Hi, we want to add a square candle lantern to our homeware range: glass on all four sides, a traditional shape, a dark old-bronze look. It's for people who want a pillar candle on the dinner table or a covered terrace, safe from draughts. Think 20,000 a year. To sell it at about €35 we need it packed at the factory gate for around €9. I haven't decided anything about how it's made or by whom.

It has to take the common pillar candle, 76 mm across and 100 mm tall, about 0.4 kg, with at least 25 mm of air between candle and glass. You should be able to put the candle in upright and light it where it stands. Whatever opens should do so with no more than 10 N of finger pull, and stay shut when the lantern is carried. The candle needs enough air to burn steadily. If it gutters, I want the wax in the lantern, not on the table, and the warm underside mustn't sit on the tabletop. A shop should be able to replace a broken pane with simple hand tools.

Our shelf bays give you 200 x 200 mm and 330 mm of height, with the handle down. Keep it under 1.7 kg empty, since many go out by post. The handle needs at least 60 mm of clear height under it for fingers or a hook. People snatch these things up, so it should take a 70 N pull without staying bent. It lives indoors or under a roof, so no standing rain, but it does get damp and the top gets hot.

---

**What the candle and the shelf leave for the body**

The candle has a radius of 38 mm and needs 25 mm of air. Sheet and glass take another 4.2 mm a side, so the body must be at least 2 × (38 + 25 + 4.2) = 134 mm wide. The shelf allows 200 mm. The eaves should overhang by 15 mm to cover the hinges and catch, so a 170 mm body would already fill the bay. I choose 150 mm, with eaves 180 mm square. The air gap is then 70.8 − 38 = 33 mm.

The roof's pitch decides the height. At 47° the lantern stands 296 mm high. A 60° roof on the same plan would rise 46 mm more, to 342 mm, which is over the limit.

**Weight and pull**

Four 3 mm panes weigh 763 g. With the steel, the lantern comes to 1.46 kg. Panes of 4 mm would add 254 g and break the 1.7 kg limit. So would 1 mm sheet in the frame and roof, at more than 1.8 kg. The frame and roof are therefore 0.6 mm DC01 steel.

With its candle the lantern weighs about 18 N, so the 70 N snatch is almost four times that. It runs from handle to roof, top rails, posts and floor.

**Strips, not a punched shell**

The body could be one wrapped sheet with four windows punched out. The windows are 124 × 159 mm, in a sheet 600 × 205 mm, so 64% of it would be scrap. At €9 that loses. I build the frame from narrow folded strip instead: four angle posts with 13 mm legs, four top rails, and a floor whose turned-up edges are the bottom rails. Painted mild steel gives the bronze look for less than brass or stainless.

The posts run 10 mm below the floor as feet, so the warm floor stays off the table. The floor is a tray with edges 12 mm high, which catches wax. A drawn tray would be watertight but needs a large draw die. The notched one leaves a gap of just under 1 mm at each corner, which is too much for hot wax. A TIG seam closes each corner, dressed just below flush for the post.

A flat floor would let the candle slide. A round ridge 2.5 mm high is therefore pressed up in it, with a crest that starts 43 mm from the middle. Its sides slope at 45°, so the sheet stretches by less than a fifth.

**Getting the candle in**

A lift-off roof would put a catch in the path of the 70 N pull. A side door keeps the catch out of it. The doorway is 124 mm wide and 159 mm high, ample for an upright candle.

A door set between the posts would show only 98 mm of glass, and would need even gaps in a welded frame. Laid outside the posts, it shows 122 mm, close to the other windows. It stands 0.8 mm off the posts, so it does not bind and it lets air in. Its hinge axis lies 2.2 mm outside both the door's face and the rear of the post, so the door folds back by about 270°.

**A catch that pulls the door shut**

A turn-button needs a pivot and leaves the door loose. I use one strip of 0.35 mm stainless spring steel on the door. It crosses the corner of the post, forms a finger roll, then turns back to a curled nose. The nose rides over a bent keeper and presses on its 38° far side, which draws the door on to its stop. The keeper's foot is that stop, and its 0.8 mm thickness sets the door gap. I estimate 5 to 8 N on the roll, still to be tested.

**Handle and chimney**

A handle pivoted on the posts would need arms of about 170 mm to clear the cap by 60 mm. Folded, it would hang over a pane or the door. I put the pivots in a 40 mm square chimney on top of the roof. The bail is then a short loop of 4 mm wire, with 68 mm of clear height over the cap, and it falls to either side on to the roof's hips.

At 70 N each end carries 35 N. The widest part of the loop lies 20.3 mm outside the middle of the wall's thickness, so it sees 35 × 20.3 = 710 N·mm. On a section modulus of 6.28 mm³ that is 113 MPa, against a yield of 235 MPa. The ends are flattened to 6.7 mm inside the chimney, so they cannot pull back through their 5 mm holes.

**Air through the lantern**

The door frame stands 0.8 mm off the posts and 1.4 mm off the rails between them. That gives 2 × (174 + 24) × 0.8 + 2 × 124 × 1.4 = 664 mm², or about 650 mm² less the keeper. A 28 mm vent in the cap, 616 mm², would be about as large, but it would send hot gas straight at the hand. I close the cap and punch five 12 mm holes low in the front slope of the roof and five in the rear. They lie 114 mm above the candle, where the vent would lie 185 mm above it, and the flow goes with the square root of that height. They therefore need 616 × √(185 / 114) = 785 mm², and have 1131 mm². Slits beside the fixed panes and gaps above the posts let more air in and out.

**Glass after paint**

The paint is stoved, so the glass goes in afterwards. The panes are 178 mm high and the openings only 159 mm, but a pane leaning at 33° is about 151 mm high and slides through edge first. It drops between the bottom rail and two stops, then swings up behind the top rail. Two soft tabs are thumbed down over it. Sealant would be slower and harder to undo. Each fixed pane has 1.6 mm of play across its width for heat. The door's pane is held by four tongues cut from the door's own rails.

**Processes at 20,000 a year**

Posts, rails, floor, door members, tabs, stops and hinge leaves come from strip in progressive dies. That asks for plain folds and constant thickness; the floor's low ridge is pressed in the same die. The roof is two identical halves, blanked with their outlets and then folded on a brake. A single piece would close round the bending punch.

The chimney is also two identical halves, each pressed with its foot bead running round the corner. The cap is drawn, which closes its corners. Latch and keeper are formed on a multi-slide, the bail is bent from wire, and the hinge pins are cold headed. Only the glass is bought, as float panes cut to size with seamed edges.

**Order of assembly**

1. Close the floor's corners, weld the posts to it, then add the glass stops, keeper and fixed hinge leaves.
2. Weld the tabs to three top rails, and all four rails to the posts.
3. Join the chimney halves, close the bail into them, flatten its ends and tack on the cap.
4. Join the roof halves, weld on the chimney, and weld the roof to the rails.
5. Weld the door frame with its leaves and latch. Paint body and door.
6. Fit the left pane through the front window, then the front and rear panes through the doorway. Fold the tabs.
7. Glaze the door, hang it, drop in the pins and pinch their ends.

**Check against the brief**

- Shelf bay: met, 180.5 mm over the folded eaves (limit 200 mm) and 296 mm high (limit 330 mm).
- Weight: met, 1.46 kg.
- Candle and doorway: met. The candle, 76 mm across and 100 mm tall, passes upright through 124 × 159 mm. To light it where it stands, the open doorway leaves 181 − 110.6 = 70 mm above its top.
- 25 mm of air: met, 33 mm with the candle centred. On a flat floor it could slide up to the glass when carried. The ridge holds it within 43 − 38 = 5 mm of the middle: 32.8 − 5 = 27.8 mm, which leaves something for a crooked candle. Whether a jolt can lift it over the ridge is to be tested.
- Finger pull of 10 N: to be tested. The latch must be welded at the middle of its foot. At the door's edge, I estimate up to 14 N. A door that sits tight also brings the pull close to the limit.
- Staying shut when carried: to be tested.
- Steady burning: to be tested.
- Wax: met. The tray holds a spill of about 170 cm³ round the candle and panes, as much as a melt pool 37 mm deep. Left open, its corners would let wax seep through, so each is closed with a TIG seam; that adds welding time.
- Underside off the table: met, 10 mm.
- Pane replacement: met for front, rear and door. The left pane needs the front and rear ones out first. How often a tab or a tongue can be refolded is to be tested.
- Room under the handle: met, 68 mm.
- 70 N pull: the wire holds at 113 MPa. The thin roof, with its outlets cut, and the welds are to be tested, along with a sideways knock on the chimney.
- Damp and heat: the heat-resistant paint is to be tested.
- €9: not costed. Parts, welding, paint and packing have to be priced before release. Strip parts, mild steel, repeated pieces and the small number of bought parts serve it.

One hazard stays open: hot gas can climb the roof to the raised handle, so the lantern must not be carried lit. That needs a label, which isn't in the model yet. A label won't stop a hand, so the gas doesn't leave through the cap, right under the handle, but through the holes low in the front and rear slopes. Seen from above, they lie 14 mm outside the bail, raised or folded. Wind can blow in there. The size of those openings, the draught, the flame in a side wind, the heat of the bail, raised and folded, and the heat at the hand have to be tested with a candle burning. If the bail gets too hot to hold, it must be given an insulating grip.

design.py (build123d, millimetres) builds the pieces and their assembly, and ends with product, the parts list, where each made piece names the folder of its shop programs. Its other words: bodies: what moves as one, the first standing still; joins: how the copies of a body hold; joints: a tree, each at 0 in the pose drawn; after: joints that move first; holds_by: the pair that keeps a setting, or hand, or load; stops: copies that meet at the end of a range; order: each copy with the way it comes from, and how far; show: about six seconds of the product at work; slack: loose by nature, but captive; limbs: a latch, tab or flap that bends as part of its piece; carries: the load of its use; yearly: how many are made in a year; spec: the ratings, loads, sizes and flows of such a product.

FILE: design.py
"""Square candle lantern: folded steel frame, pyramid roof, four panes, a side door and a wire bail."""
from math import acos, atan, cos, degrees, pi, radians, sin, tan

from build123d import *


# Sheet and glass
T = 0.6
R = 0.6                     # inside bend radius
GLASS, ARRIS = 3, 0.5       # thickness, and seamed edges
PINCH = 0.5                 # a flattened wire keeps this share of its thickness

# Body
HALF = 75                   # centre to the outside of the posts
INNER = HALF - T            # centre to the outside of the rails
FLANGE = 13                 # posts and door members
POST_H = 205                # ends under the roof
FOOT_R = 1.5
FLOOR_Z = 10
SILL_Z = 22
SEAM_DIP = 0.05             # the floor's corner seams are dressed a little below the sheet
RIDGE_R, RIDGE_W, RIDGE_H = 45.5, 5, 2.5    # pressed up round the candle: middle, width and height of the crest
LINTEL_Z = 181
RAIL_L, NOTCH_R = 144, 3    # top rails, behind the posts
BASE = 2 * (INNER - T - R)  # the flat of the floor, and the length of its rails
SEAT_L, SEAT_W = 110, 10    # flange of a top rail, under the roof

# Roof
EAVE, EAVE_Z = 90, 193
PITCH = 47
NECK = 18                   # half the opening under the chimney
HEM, HEM_R, HEM_BACK = 4, 0.3, 2.5      # turned under
LAP, LAP_BACK = 8, 9        # seam lap inside the hip
OUTLET_D, OUTLET_PITCH, OUTLET_UP = 12, 18, 43      # holes for the hot gas, above the seat of the top rail
SIN, COS = sin(radians(PITCH)), cos(radians(PITCH))
SLOPE_L = (EAVE - NECK) / COS
HIP = degrees(acos(COS ** 2))           # bend angle of a hip
HIP_SET = (R + T) * tan(radians(HIP / 2))
LAP_SET = HIP_SET + T / sin(radians(HIP))

# Chimney and cap
CHIMNEY = 40
CHIMNEY_R = 1.2             # inside its corners and its bead
BEAD, BEAD_H, BEAD_TOP = 1.2, 2, 4      # round the foot: how far it stands out, its rim, and where it leaves the wall
TOP_Z = 296
SKIRT = 4.5
CAP_PLAY = 0.25             # a side
CAP_R, CAP_CORNER = 0.6, 1.5    # inside radii of its edges and corners
CHIMNEY_TOP = TOP_Z - T - CAP_R + (CAP_R ** 2 - (CAP_R - CAP_PLAY) ** 2) ** 0.5     # the cap's radius sits on it
CAP = CHIMNEY + 2 * (CAP_PLAY + T)

# Bail
WIRE = 4
PIVOT_Z, PIVOT_D = 284.5, 5
LOOP_R, LOOP_AT = 40, 42    # centre line of the loop, and its centre from the pivot
LEG_ANGLE, ELBOW_R = 25, 6
GRIP_Y, TIP_FLAT = 19, 4    # from here inward the ends are flattened, wider than their holes
BAIL_DROP = 41.3            # below level, lying on the hips

# Fixed panes: they stand on the floor behind the rails, the left one across the edges of the other two
PANE_W, SIDE_PANE_W, PANE_H = 143, 146, 178
PANE_Z, PANE_PLAY = FLOOR_Z + T, 1.5            # play under the tabs
TAB_T, TAB_W, TAB_FOOT = 0.5, 8, 13             # tabs and stops
TAB_WING, TAB_SLOT, TAB_X = 9, 4, 40            # a tab folds along its slot
STOP_H, STOP_LEAN, STOP_PLAY = 6, 10, 0.3       # a stop leans away to lead the pane in
STOP_X, SIDE_STOP_X = 65, 45

# Door
DOOR_Z0, DOOR_Z1 = FLOOR_Z, 184
DOOR_X = HALF + 7.5         # outer face of the stiles
DOOR_HALF = 74
DOOR_GAP = 0.8              # the frame stands off the posts, and lets air in
STILE_L = DOOR_Z1 - DOOR_Z0 - 2 * (T + R)
DOOR_MID = (DOOR_Z0 + DOOR_Z1) / 2
DOOR_PANE_W, DOOR_PANE_H = 145, 171
TONGUE_W, TONGUE_H, TONGUE_Y, SLIT = 5, 10, 50, 1   # cut from the rails and folded against the pane

# Hinges, at the door's outer rear corner
HINGE_ZS = (42, 152)
HINGE_L, KNUCKLE_L, KNUCKLE_GAP = 20, 7.6, 0.4
LEAF_T, BORE, CURL = 1, 2.4, 295
POST_LEAF_W, DOOR_LEAF_W, LEAF_CLEAR = 20, 13, 3     # from the pin
PIN_D, HEAD_D, HEAD_H, TAIL_FLAT = 2, 3.6, 0.8, 2
KNUCKLE_R = BORE / 2 + LEAF_T
HINGE_X, HINGE_Y = DOOR_X + KNUCKLE_R, HALF + KNUCKLE_R
DOOR_SWING = 270 + degrees(atan((2 * KNUCKLE_R - T) / (HINGE_Y + DOOR_HALF)))    # folded back against the rear left post

# Latch and keeper
LATCH_T, LATCH_H, LATCH_R = 0.35, 24, 1.5
LATCH_FOOT, LATCH_OUT, LATCH_LEG, LATCH_ANGLE = 12, 1, 17, 45
ROLL_D = 4                  # the finger roll, the turn behind it and the nose
CLIP_H, CLIP_L = 17, 5      # the narrower end of the strip, which lies over the keeper
CLIP_NECK, NOSE = 1.5, 255  # straight between roll and turn, and curl of the nose
LATCH_FREE = 4.5            # bent so much further than it sits, to draw the door shut
LATCH_LIFT = 7              # degrees, enough to clear the crest
KEEPER_T, KEEPER_R, KEEPER_FOOT = DOOR_GAP, 0.8, 11.5   # its foot is the door's stop
FLANK, FLANK_L = 38, 2.2    # slope under the nose, and its run to the crest


def roof_z(y, depth=0):
    """Height of the roof, or of a plane `depth` inside it, at y from the middle."""
    return EAVE_Z + ((EAVE - y) * SIN - depth) / COS


def step(point, length, angle):
    return point[0] + length * cos(radians(angle)), point[1] + length * sin(radians(angle))


def mirrored(points):
    return [(-x, y) for x, y in reversed(points)] + points


# Centre lines of the bent sections
M = T / 2
POST = [(FLANGE, M), (M, M), (M, FLANGE)]
FLOOR = mirrored([(INNER - M, M), (INNER - M, SILL_Z - FLOOR_Z)])
RIDGE_FOOT = RIDGE_W / 2 + RIDGE_H      # its sides slope at 45 degrees
RIDGE = [(RIDGE_R + x, y) for x, y in mirrored([(RIDGE_W / 2, M + RIDGE_H), (RIDGE_FOOT, M), (RIDGE_FOOT + 1, M)])]
RAIL_KNEE = (M, roof_z(INNER - M, T + M) - LINTEL_Z)
TOP_RAIL = [(M, 0), RAIL_KNEE, step(RAIL_KNEE, SEAT_W, PITCH)]
WALL = CHIMNEY / 2 - M
FOOT = WALL + BEAD - M      # centre to the inside of the bead
CHIMNEY_Z = roof_z(FOOT)
CHIMNEY_H = CHIMNEY_TOP - CHIMNEY_Z
CHIMNEY_WALL = [(WALL, CHIMNEY_H), (WALL, BEAD_TOP), (WALL + BEAD, BEAD_H), (WALL + BEAD, 0)]
TAB = [(TAB_T / 2, TAB_FOOT), (TAB_T / 2, TAB_T / 2), (GLASS + TAB_T / 2, TAB_T / 2), (GLASS + TAB_T / 2, -TAB_WING)]
STOP = [(TAB_FOOT, TAB_T / 2), (0, TAB_T / 2), step((0, TAB_T / 2), STOP_H, 90 - STOP_LEAN)]
STILE_D = DOOR_X - HALF - DOOR_GAP
STILE = [(-M, FLANGE), (-M, M), (-STILE_D, M)]
DOOR_RAIL = [(M, FLANGE), (M, M), (-STILE_D, M)]
TONGUE_X = -T - GLASS       # the pane's inner face, where a tongue starts to bend
TONGUE = [(TONGUE_X + T, M), (TONGUE_X - R - M, M), (TONGUE_X - M, TONGUE_H)]
LATCH_ROOT = (LATCH_T / 2, -LATCH_OUT)
LATCH = [(LATCH_T / 2, LATCH_FOOT), LATCH_ROOT, step(LATCH_ROOT, LATCH_LEG, 270 - LATCH_ANGLE)]
ROLL_R = (ROLL_D - LATCH_T) / 2
LATCH_CURLS = [(run, ROLL_D / 2 - LATCH_T, angle)
               for run, angle in ((0, LATCH_ANGLE - 270), (CLIP_NECK, 180), (CLIP_L, -NOSE))]

# The keeper, from the post's corner: its flank bears on the latch's nose when the door is shut
K = KEEPER_T / 2
ROLL_AT = step(LATCH[2], ROLL_R, 180 - LATCH_ANGLE)
NOSE_AT = (DOOR_X - HALF + ROLL_AT[0] + CLIP_NECK - CLIP_L, HALF - DOOR_HALF + ROLL_AT[1] + 4 * ROLL_R)
SEAT_AT = step(NOSE_AT, ROLL_D / 2 + K, 90 - FLANK)
TOE_L = (-SEAT_AT[1] - K * cos(radians(FLANK))) / sin(radians(FLANK))
KEEPER = [(K, KEEPER_FOOT), (K, 0), step(SEAT_AT, FLANK_L, -FLANK), step(SEAT_AT, -TOE_L, -FLANK)]

# The front slope: x along the eave, y up the roof, z out of it
SLOPE = Plane((0, -EAVE, 0), x_dir=(1, 0, 0), z_dir=(0, -SIN, COS))
HIP_RAKE = degrees(atan(1 / COS))       # between hip and eave, on a slope
HIP_L = SLOPE_L / sin(radians(HIP_RAKE))
LAP_TAB = [(LAP_BACK, 0), (HIP_L - R, 0), (HIP_L - R, LAP), (LAP_BACK + LAP, LAP)]

# The bail lies in the xy plane and hangs toward -x
LOOP_END = step((-LOOP_AT, 0), LOOP_R, 90 - LEG_ANGLE)
ELBOW = (0, LOOP_END[1] + LOOP_END[0] * tan(radians(LEG_ANGLE)))


def trapezoid(height, left, right):
    """Corners of a slope, set back by `left` and `right` from its hips."""
    a, b = (EAVE - back / sin(radians(HIP_RAKE)) for back in (left, right))
    return [(-a, 0), (b, 0), (b - height * COS, height), (height * COS - a, height)]


def section(points, t=T, r=R, curls=()):
    """Cross-section of a strip bent along a centre line; `curls` (straight, radius, angle) follow at its end."""
    with BuildSketch() as sketch:
        with BuildLine():
            FilletPolyline(*points, radius=r + t / 2) if len(points) > 2 else Line(*points)
            at, way = Vector(points[-1]), (Vector(points[-1]) - Vector(points[-2])).normalized()
            for run, radius, angle in curls:
                if run:
                    at = Line(at, at + way * run) @ 1
                arc = JernArc(at, way, radius + t / 2, angle)
                at, way = arc @ 1, arc % 1
        trace(line_width=t)
    return sketch.sketch


def flattened(d, length):
    """The end of a wire along z: it spreads over half its diameter, then runs on flat, wide along x."""
    thick = PINCH * d
    with BuildPart() as end:
        with BuildSketch():
            Circle(d / 2)
        with BuildSketch(Plane.XY.offset(d / 2)):
            SlotCenterToCenter(pi * (d ** 2 - thick ** 2) / (4 * thick), thick)
        loft()
        extrude(end.faces().sort_by(Axis.Z)[-1], amount=length)
    return end.part


def fold(face, a, b, angle, r):
    """The bend that turns the edge a-b of a sheet's face under, and the plane of the face beyond it."""
    a, b = face.from_local_coords(a), face.from_local_coords(b)
    edge = Plane(a, x_dir=b - a, z_dir=face.z_dir)
    axis = Axis(a - face.z_dir * (T + r), b - a)
    with BuildPart() as bend:
        with BuildSketch(Plane(a, x_dir=b - a, z_dir=edge.y_dir)):
            Rectangle((b - a).length, T, align=Align.MIN)
        revolve(axis=axis, revolution_arc=angle)
    beyond = Plane(axis.position + face.z_dir.rotate(axis, angle) * (T + r), x_dir=b - a,
                   z_dir=-face.z_dir.rotate(axis, angle))
    return bend.part, beyond


def make_post():
    with BuildPart() as post:
        with BuildSketch():
            add(section(POST))
        extrude(amount=POST_H)
        fillet([e for e in post.edges().group_by(Axis.Z)[0] if e.center().length > FLANGE - M], FOOT_R)
    return post.part


def floor_seam():
    """The TIG seam that closes a corner of the floor, about the centre of its bends."""
    with BuildPart() as seam:
        with BuildSketch(Plane.XZ):
            Circle(R + T - SEAM_DIP)
            Circle(R + SEAM_DIP, mode=Mode.SUBTRACT)
            Rectangle(HALF, HALF, align=(Align.MIN, Align.MAX), mode=Mode.INTERSECT)
            with Locations((R + SEAM_DIP, 0)):
                Rectangle(T - 2 * SEAM_DIP, SILL_Z - FLOOR_Z - T - R - SEAM_DIP, align=Align.MIN)
        revolve(axis=Axis.Z, revolution_arc=90)
    return seam.part


def make_floor():
    """A tray: its edges are the bottom rails, joined at the corners by seams, and a ridge keeps the candle in place."""
    with BuildPart() as floor:
        for plane in (Plane.XZ, Plane.YZ):
            with BuildSketch(plane):
                add(section(FLOOR))
            extrude(amount=BASE / 2, both=True)
        for turn in range(0, 360, 90):
            add(Rot(0, 0, turn) * Pos(BASE / 2, BASE / 2, T + R) * floor_seam())
        with BuildSketch():     # the ridge takes the place of a ring of the flat
            Circle(RIDGE[-1][0])
            Circle(RIDGE[0][0], mode=Mode.SUBTRACT)
        extrude(amount=2 * T, both=True, mode=Mode.SUBTRACT)
        with BuildSketch(Plane.XZ):
            add(section(RIDGE, r=2 * R))
        revolve(axis=Axis.Z)
    return floor.part


def make_top_rail():
    with BuildPart() as rail:
        with BuildSketch(Plane.YZ):
            add(section(TOP_RAIL))
        extrude(amount=RAIL_L / 2, both=True)
        with BuildSketch(Plane.XZ):     # notches clear the next rail and the roof's seam
            with Locations((SEAT_L / 2, POST_H - LINTEL_Z)):
                RectangleRounded(HALF, HALF, NOTCH_R, align=Align.MIN)
            mirror(about=Plane.YZ)
        extrude(amount=-SEAT_W, mode=Mode.SUBTRACT)
    return rail.part


def make_roof_half():
    """Two hemmed slopes and a seam lap; the first slope, at the front or rear, has the outlets."""
    # A second seam, on the rear right hip, leaves room for the bending punch
    with BuildPart() as roof:
        for turn, left, right in ((0, 0, HIP_SET), (90, HIP_SET, LAP_SET)):
            slope = Plane(Rot(0, 0, turn) * SLOPE.location)
            corners, hem = trapezoid(SLOPE_L, left, right), trapezoid(HEM, HEM_BACK, HEM_BACK)
            with BuildSketch(slope):
                Polygon(*corners, align=None)
            extrude(amount=-T)
            add(fold(slope, *hem[:2], 180, HEM_R)[0])
            with BuildSketch(slope.offset(-T - 2 * HEM_R)):
                Polygon(*hem, align=None)
            extrude(amount=-T)
            hip, beyond = fold(slope, *corners[1:3], HIP, R)
            add(hip)
        with BuildSketch(beyond):
            Polygon(*LAP_TAB, align=None)
        extrude(amount=T)
        with BuildSketch(SLOPE):
            with Locations(*[(n * OUTLET_PITCH, OUTLET_UP) for n in range(-2, 3)]):
                Circle(OUTLET_D / 2)
        extrude(amount=2 * T, both=True, mode=Mode.SUBTRACT)
    return roof.part


def chimney_tube(wall=CHIMNEY_WALL):
    with BuildPart() as tube:
        with BuildSketch(mode=Mode.PRIVATE) as plan:
            RectangleRounded(2 * WALL, 2 * WALL, CHIMNEY_R + M)
        with BuildSketch(Plane.XZ):
            add(section(wall, r=CHIMNEY_R))
        sweep(path=plan.wire())
    return tube.part


def make_chimney():
    """Two walls of the chimney and their bead, with the corner between them toward -y."""
    # Pressed in halves, so that the bead runs round the corners; the dressed seams lie on two corners
    with BuildPart() as chimney:
        add(chimney_tube())
        with Locations(Location((0, 0, PIVOT_Z - CHIMNEY_Z), (90, 0, 0))):
            Hole(PIVOT_D / 2)
        with BuildSketch():     # the welding jig beds its corners on the hips
            Rectangle(2 * FOOT, 2 * FOOT)
        extrude(amount=BEAD_H, taper=90 - PITCH, mode=Mode.SUBTRACT)
        add(chimney.part.rotate(Axis.Z, -45), mode=Mode.REPLACE)
        split(bisect_by=Plane.XZ)
    return chimney.part


def cap_form(inset=0, depth=SKIRT):
    """The outside of the cap, or what lies `inset` inside it."""
    with BuildPart() as form:
        with BuildSketch(Plane.XY.offset(-inset)):
            RectangleRounded(CAP - 2 * inset, CAP - 2 * inset, CAP_CORNER + T - inset)
        extrude(amount=inset - depth)
        fillet(form.edges().group_by(Axis.Z)[-1], CAP_R + T - inset)
    return form.part


def make_cap():
    with BuildPart() as cap:
        add(cap_form())
        add(cap_form(T), mode=Mode.SUBTRACT)
    return cap.part


def make_bail():
    half = [(0, GRIP_Y), ELBOW, LOOP_END]
    with BuildPart() as bail:
        with BuildLine() as path:
            FilletPolyline(*half, radius=ELBOW_R)
            mirror(about=Plane.XZ)
            ThreePointArc(LOOP_END, (-LOOP_AT - LOOP_R, 0), (LOOP_END[0], -LOOP_END[1]))
        with BuildSketch(Plane.XZ.offset(-GRIP_Y)):
            Circle(WIRE / 2)
        sweep(path=path.wire())
        with Locations(*[Location((0, side * GRIP_Y, 0), (side * 90, 0, 0)) for side in (1, -1)]):
            add(flattened(WIRE, TIP_FLAT))
    return bail.part


def make_pane(width=PANE_W, height=PANE_H):
    with BuildPart() as pane:
        Box(width, GLASS, height, align=(Align.CENTER, Align.MIN, Align.MIN))
        chamfer(pane.edges().filter_by(Axis.Y, reverse=True), ARRIS)
    return pane.part


def make_glass_tab():
    """Its foot is welded to a top rail, and a thumb folds its wing down over the pane."""
    with BuildPart() as tab:
        with BuildSketch(Plane.YZ):
            add(section(TAB, TAB_T, TAB_T))
        extrude(amount=TAB_W / 2, both=True)
        with Locations((0, GLASS, 0)):
            Box(TAB_SLOT, 2 * TAB_T, 2 * TAB_T, mode=Mode.SUBTRACT)
    return tab.part


def make_glass_stop():
    """Welded on the floor: the pane's foot stands between it and the rail."""
    with BuildPart() as stop:
        with BuildSketch(Plane.YZ):
            add(section(STOP, TAB_T, TAB_T))
        extrude(amount=TAB_W / 2, both=True)
    return stop.part


def make_door_stile():
    with BuildPart() as stile:
        with BuildSketch():
            add(section(STILE))
        extrude(amount=STILE_L / 2, both=True)
    return stile.part


def make_door_rail(tongue=TONGUE):
    """Two tongues, slit from its return, are folded against the pane."""
    with BuildPart() as rail:
        with BuildSketch(Plane.XZ):
            add(section(DOOR_RAIL))
        extrude(amount=DOOR_HALF, both=True)
        with Locations((TONGUE_X + M, TONGUE_Y), (TONGUE_X + M, -TONGUE_Y)):
            Box(STILE_D, TONGUE_W + 2 * SLIT, 2 * T, align=(Align.MAX, Align.CENTER, Align.CENTER), mode=Mode.SUBTRACT)
        with BuildSketch(Plane.XZ.offset(TONGUE_Y), Plane.XZ.offset(-TONGUE_Y)):
            add(section(tongue))
        extrude(amount=TONGUE_W / 2, both=True)
    return rail.part


def leaf_line(width):
    return [(-width, LEAF_T / 2 - KNUCKLE_R), (0, LEAF_T / 2 - KNUCKLE_R)]


def make_leaf(width, notches):
    """A hinge leaf about its pin; `notches` (middle, length) leave room for the other leaf's knuckles."""
    with BuildPart() as leaf:
        with BuildSketch():
            add(section(leaf_line(width), LEAF_T, curls=[(0, BORE / 2, CURL)]))
        extrude(amount=HINGE_L / 2, both=True)
        for z, length in notches:
            with Locations((0, 0, z)):
                Box(2 * LEAF_CLEAR, 2 * LEAF_CLEAR, length, mode=Mode.SUBTRACT)
    return leaf.part


def make_post_leaf():
    """The door's upper knuckle stands on its one knuckle."""
    return make_leaf(POST_LEAF_W, [(side * HINGE_L / 2, HINGE_L - KNUCKLE_L) for side in (1, -1)])


def make_door_leaf():
    return make_leaf(DOOR_LEAF_W, [(0, KNUCKLE_L + 2 * KNUCKLE_GAP)])


def make_hinge_pin(tail=0):
    """Headed above; once the door hangs, pliers pinch its end flat from the side. The blank has a round `tail`."""
    with BuildPart() as pin:
        with BuildSketch(Plane.XY.offset(HINGE_L / 2)):
            Circle(HEAD_D / 2)
        extrude(amount=HEAD_H)
        fillet(pin.edges().sort_by(Axis.Z)[-1], HEAD_H / 2)
        with BuildSketch(Plane.XY.offset(HINGE_L / 2)):
            Circle(PIN_D / 2)
        extrude(amount=-HINGE_L - tail)
        if not tail:
            with Locations(Location((0, 0, -HINGE_L / 2), (180, 0, 0))):
                add(flattened(PIN_D, TAIL_FLAT))
    return pin.part


def make_latch():
    """A spring clip on the door: its nose snaps over the keeper, and a pull on the roll cams it off again."""
    with BuildPart() as latch:
        for height, curls in ((LATCH_H, LATCH_CURLS[:1]), (CLIP_H, LATCH_CURLS)):
            with BuildSketch():
                add(section(LATCH, LATCH_T, LATCH_R, curls))
            extrude(amount=height / 2, both=True)
    return latch.part


def make_keeper():
    """Close round the corner of the front right post: a ramp from the post's face leads the latch's nose over the crest."""
    with BuildPart() as keeper:
        with BuildSketch():
            add(section(KEEPER, KEEPER_T, KEEPER_R))
        extrude(amount=CLIP_H / 2, both=True)
    return keeper.part

if __name__ == "__main__":
    FRONT, RIGHT, REAR, LEFT = SIDES = [Rot(0, 0, turn) for turn in range(0, 360, 90)]
    WINDOW, DOORWAY = Pos(0, T - INNER, 0), RIGHT * Pos(0, T - DOOR_X, 0)
    HINGES = [Pos(HINGE_X, HINGE_Y, z) for z in HINGE_ZS]
    TABS = [side * WINDOW * Pos(x, 0, PANE_Z + PANE_H + PANE_PLAY) for side in (FRONT, REAR, LEFT) for x in (-TAB_X, TAB_X)]
    STOPS = [side * WINDOW * Pos(x, GLASS + STOP_PLAY + TAB_T / 2, PANE_Z)
             for side, far in ((FRONT, STOP_X), (REAR, STOP_X), (LEFT, SIDE_STOP_X)) for x in (-far, far)]
    post, top_rail, roof_half, pane = make_post(), make_top_rail(), make_roof_half(), make_pane()
    chimney, tab, stop = make_chimney(), make_glass_tab(), make_glass_stop()
    stile, door_rail = make_door_stile(), make_door_rail()
    post_leaf, door_leaf, pin = make_post_leaf(), make_door_leaf(), make_hinge_pin()
    DOOR_ENDS = [Pos(DOOR_X, 0, DOOR_MID) * Rot(flip, 0, 0) for flip in (0, 180)]
    assembly = Compound(children=[
        Pos(0, 0, FLOOR_Z) * make_floor(),  # Floor-1
        *[side * Pos(-HALF, -HALF, 0) * post for side in SIDES],  # Post
        *[side * Pos(0, -INNER, LINTEL_Z) * top_rail for side in SIDES],  # Top rail
        *[side * Pos(0, 0, EAVE_Z) * roof_half for side in (FRONT, REAR)],  # Roof half
        *[side * Pos(0, 0, CHIMNEY_Z) * Rot(0, 0, 45) * chimney for side in (FRONT, REAR)],  # Chimney
        Pos(0, 0, TOP_Z) * make_cap(),  # Cap-1
        Pos(0, 0, PIVOT_Z) * Rot(0, -BAIL_DROP, 0) * make_bail(),  # Bail-1
        *[Pos(GLASS / 2, 0, PANE_Z) * side * WINDOW * pane for side in (FRONT, REAR)],  # Pane
        Pos(0, 0, PANE_Z) * LEFT * WINDOW * make_pane(SIDE_PANE_W),  # Side pane-1
        *[place * tab for place in TABS],  # Glass tab
        *[place * stop for place in STOPS],  # Glass stop
        *[end * Pos(0, -DOOR_HALF, 0) * stile for end in DOOR_ENDS],  # Door stile
        *[end * Pos(0, 0, DOOR_Z0 - DOOR_MID) * door_rail for end in DOOR_ENDS],  # Door rail
        DOORWAY * Pos(0, 0, DOOR_Z0 + T) * make_pane(DOOR_PANE_W, DOOR_PANE_H),  # Door pane-1
        *[hinge * Pos(0, 0, KNUCKLE_GAP) * post_leaf for hinge in HINGES],  # Post leaf
        *[hinge * Rot(0, 0, -90) * Rot(0, 180, 0) * door_leaf for hinge in HINGES],  # Door leaf
        *[hinge * pin for hinge in HINGES],  # Hinge pin
        Pos(DOOR_X, -DOOR_HALF, DOOR_MID) * make_latch(),  # Latch-1
        Pos(HALF, -HALF, DOOR_MID) * make_keeper(),  # Keeper-1
    ])

BRONZE = "#2b201e paint"    # a heat-resistant stoving paint with a bronze tint


def made(name, material="steel DC01", **more):
    return {name: {"folder": name.lower().replace(" ", "_"), "material": material, "finish": BRONZE, **more}}


def glass(name, width, height):
    return {name: {"bought": f"float glass pane {width} x {height:g} x {GLASS}, edges seamed", "finish": "clear",
                   "material": "glass", "grams": round(width * height * GLASS * 0.0025)}}


def copies(name, *numbers):
    return [f"{name}-{n}" for n in numbers]


def put(names, way=None, travel=20, **more):
    return {"put": names, **({"from": way, "travel": travel} if way else {}), **more}


def glaze(name, side, way):
    """A pane leans through an empty opening, drops behind its stops and swings up under its tabs."""
    x, y, _ = OUT[side]
    reach = INNER - T - GLASS - 3 * STOP_H
    return put([name], turn={"at": [x * reach, y * reach, PANE_Z], "axis": [y, -x, 0], "angle": 33},
               path=[[-x * 20, -y * 20, 4], [SPAN * n for n in OUT[way]]])


RAIL_TABS = {1: (1, 2), 3: (3, 4), 4: (5, 6)}
OUT = [[0, -1, 0], [1, 0, 0], [0, 1, 0], [-1, 0, 0]]    # front, right, rear, left
UP, SPAN = [0, 0, 1], 2 * HALF + 20

product = {
    "name": "Square candle lantern",
    "yearly": 20000,
    "pieces": {
        **made("Floor"), **made("Post"), **made("Top rail"), **made("Roof half"), **made("Chimney"), **made("Cap"),
        **made("Bail", "mild steel S235", set=True), **made("Glass tab", set=True), **made("Glass stop"),
        **made("Door stile"), **made("Door rail", set=True), **made("Post leaf"), **made("Door leaf"),
        **made("Hinge pin", "cold-heading steel C10C", set=True),
        **made("Latch", "stainless spring steel 301"), **made("Keeper"),
        **glass("Pane", PANE_W, PANE_H), **glass("Side pane", SIDE_PANE_W, PANE_H),
        **glass("Door pane", DOOR_PANE_W, DOOR_PANE_H),
    },
    "bodies": {
        "frame": ["Floor-1"],
        "door": [*copies("Door stile", 1, 2), *copies("Door rail", 1, 2), "Door pane-1",
                 *copies("Door leaf", 1, 2), *copies("Hinge pin", 1, 2), "Latch-1"],
        "bail": ["Bail-1"],
    },

    "joins": [
        # spot welds
        *[[f"Post-{n}", "Floor-1", "weld"] for n in (1, 2, 3, 4)],
        *[[f"Top rail-{n}", f"Post-{m}", "weld"] for n in (1, 2, 3, 4) for m in (n, n % 4 + 1)],
        *[[f"Top rail-{n}", f"Roof half-{(n + 1) // 2}", "weld"] for n in (1, 2, 3, 4)],
        ["Roof half-1", "Roof half-2", "weld"],
        *[[f"Door rail-{n}", f"Door stile-{m}", "weld"] for n in (1, 2) for m in (1, 2)],
        *[[f"Glass tab-{m}", f"Top rail-{n}", "weld"] for n, tabs in RAIL_TABS.items() for m in tabs],
        *[[f"Glass stop-{n}", "Floor-1", "weld"] for n in range(1, 7)],
        *[[f"Post leaf-{n}", "Post-3", "weld"] for n in (1, 2)],
        *[[f"Door leaf-{n}", "Door stile-2", "weld"] for n in (1, 2)],
        ["Latch-1", "Door stile-1", "weld"],
        ["Keeper-1", "Post-2", "weld"],
        # TIG seams up two corners and round the foot, which carries the lantern when it hangs
        ["Chimney-1", "Chimney-2", "weld"],
        *[[f"Chimney-{n}", f"Roof half-{n}", "weld"] for n in (1, 2)],
        # TIG tacks
        *[["Cap-1", f"Chimney-{n}", "weld"] for n in (1, 2)],
        # each pane stands on the floor, shut in by rails, stops and tabs with play for heat
        *[[pane, "Floor-1", "rests"] for pane in ("Pane-1", "Pane-2", "Side pane-1")],
        # pinched flat under the lower knuckle
        *[[f"Hinge pin-{n}", f"Door leaf-{n}", "stake"] for n in (1, 2)],
    ],
    "joints": [
        {"name": "door", "type": "hinge", "on": "frame", "moves": "door", "at": [HINGE_X, HINGE_Y, DOOR_MID], "axis": UP,
         "range": [0, DOOR_SWING], "after": {"latch": LATCH_LIFT}, "holds_by": ["Latch-1", "Keeper-1"]},
        {"name": "bail", "type": "hinge", "on": "frame", "moves": "bail", "at": [0, 0, PIVOT_Z], "axis": [0, 1, 0],
         "range": [0, 180 + 2 * BAIL_DROP], "slack": True, "holds_by": "hand"},
    ],
    "limbs": [{"name": "latch", "of": "Latch-1", "box": [[-2 * LATCH_LEG, -LATCH_LEG, -LATCH_H], [1, 0, LATCH_H]],
               "at": [DOOR_X + LATCH_T / 2, -DOOR_HALF, DOOR_MID], "axis": UP, "range": [0, LATCH_LIFT]}],
    "stops": [
        {"joint": "door", "at": 0, "between": ["Door stile-1", "Keeper-1"]},
        {"joint": "door", "at": DOOR_SWING, "between": ["Door rail-1", "Post-4"]},
        {"joint": "bail", "at": 0, "between": ["Bail-1", "Roof half-2"]},
        {"joint": "bail", "at": 180 + 2 * BAIL_DROP, "between": ["Bail-1", "Roof half-1"]},
    ],
    "order": [
        put(["Floor-1"]),
        *[put([f"Post-{n}"], [OUT[n - 1][0] + OUT[n - 2][0], OUT[n - 1][1] + OUT[n - 2][1], 0]) for n in (1, 2, 3, 4)],
        put(copies("Glass stop", *range(1, 7)), UP),
        put(["Keeper-1"], OUT[0]),
        put(copies("Post leaf", 1, 2), OUT[2]),
        *[{"group": f"rail {n}", "steps": [put([f"Top rail-{n}"]), put(copies("Glass tab", *tabs), OUT[n - 3])]}
          for n, tabs in RAIL_TABS.items()],
        *[put([f"@rail {n}"], UP, 40) for n in RAIL_TABS],
        put(["Top rail-2"], UP, 40),
        # The open bail is closed at its crown; its ends are flattened between two jaws before the cap goes on
        {"group": "head", "steps": [
            put(["Chimney-1"]), put(["Chimney-2"], [-1, 1, 0]), put(["Bail-1"], OUT[3], 60), put(["Cap-1"], UP)]},
        {"group": "roof", "steps": [put(["Roof half-1"]), put(["Roof half-2"], OUT[3], 40), put(["@head"], UP, 60)]},
        put(["@roof"], UP, 40),
        # The welded body is painted here, and the welded door before its pane goes in
        glaze("Side pane-1", 3, 0), glaze("Pane-1", 0, 1), glaze("Pane-2", 2, 1),
        {"group": "door", "steps": [
            put(["Door rail-1"]), put(copies("Door stile", 1, 2), OUT[3]), put(["Door rail-2"], OUT[1]),
            put(copies("Door leaf", 1, 2), OUT[1]), put(["Latch-1"], OUT[1]), put(["Door pane-1"], OUT[3])]},
        put(["@door"], path=[[0, -3, 0], [40, 0, 0]]),
        put(copies("Hinge pin", 1, 2), UP, HINGE_L + 6),
    ],
    "show": [
        {"move": {"latch": LATCH_LIFT}, "seconds": 0.4},
        {"move": {"door": 140}, "seconds": 1.5},
        {"move": {"door": 0}, "seconds": 1.5},
        {"move": {"latch": 0}, "seconds": 0.3},
        {"move": {"bail": 90 + BAIL_DROP}, "seconds": 1.3},
        {"move": {"bail": 0}, "seconds": 1},
    ],
    "carries": [{"on": ["Floor-1"], "newtons": 5}],     # a pillar candle of 76 x 100
    "spec": {
        "size": [2 * EAVE, 2 * EAVE, TOP_Z], "grams": 1460,
        "loads": [{"on": "Bail-1", "newtons": 70, "way": UP, "at": [0, 0, PIVOT_Z]}],
    },
}
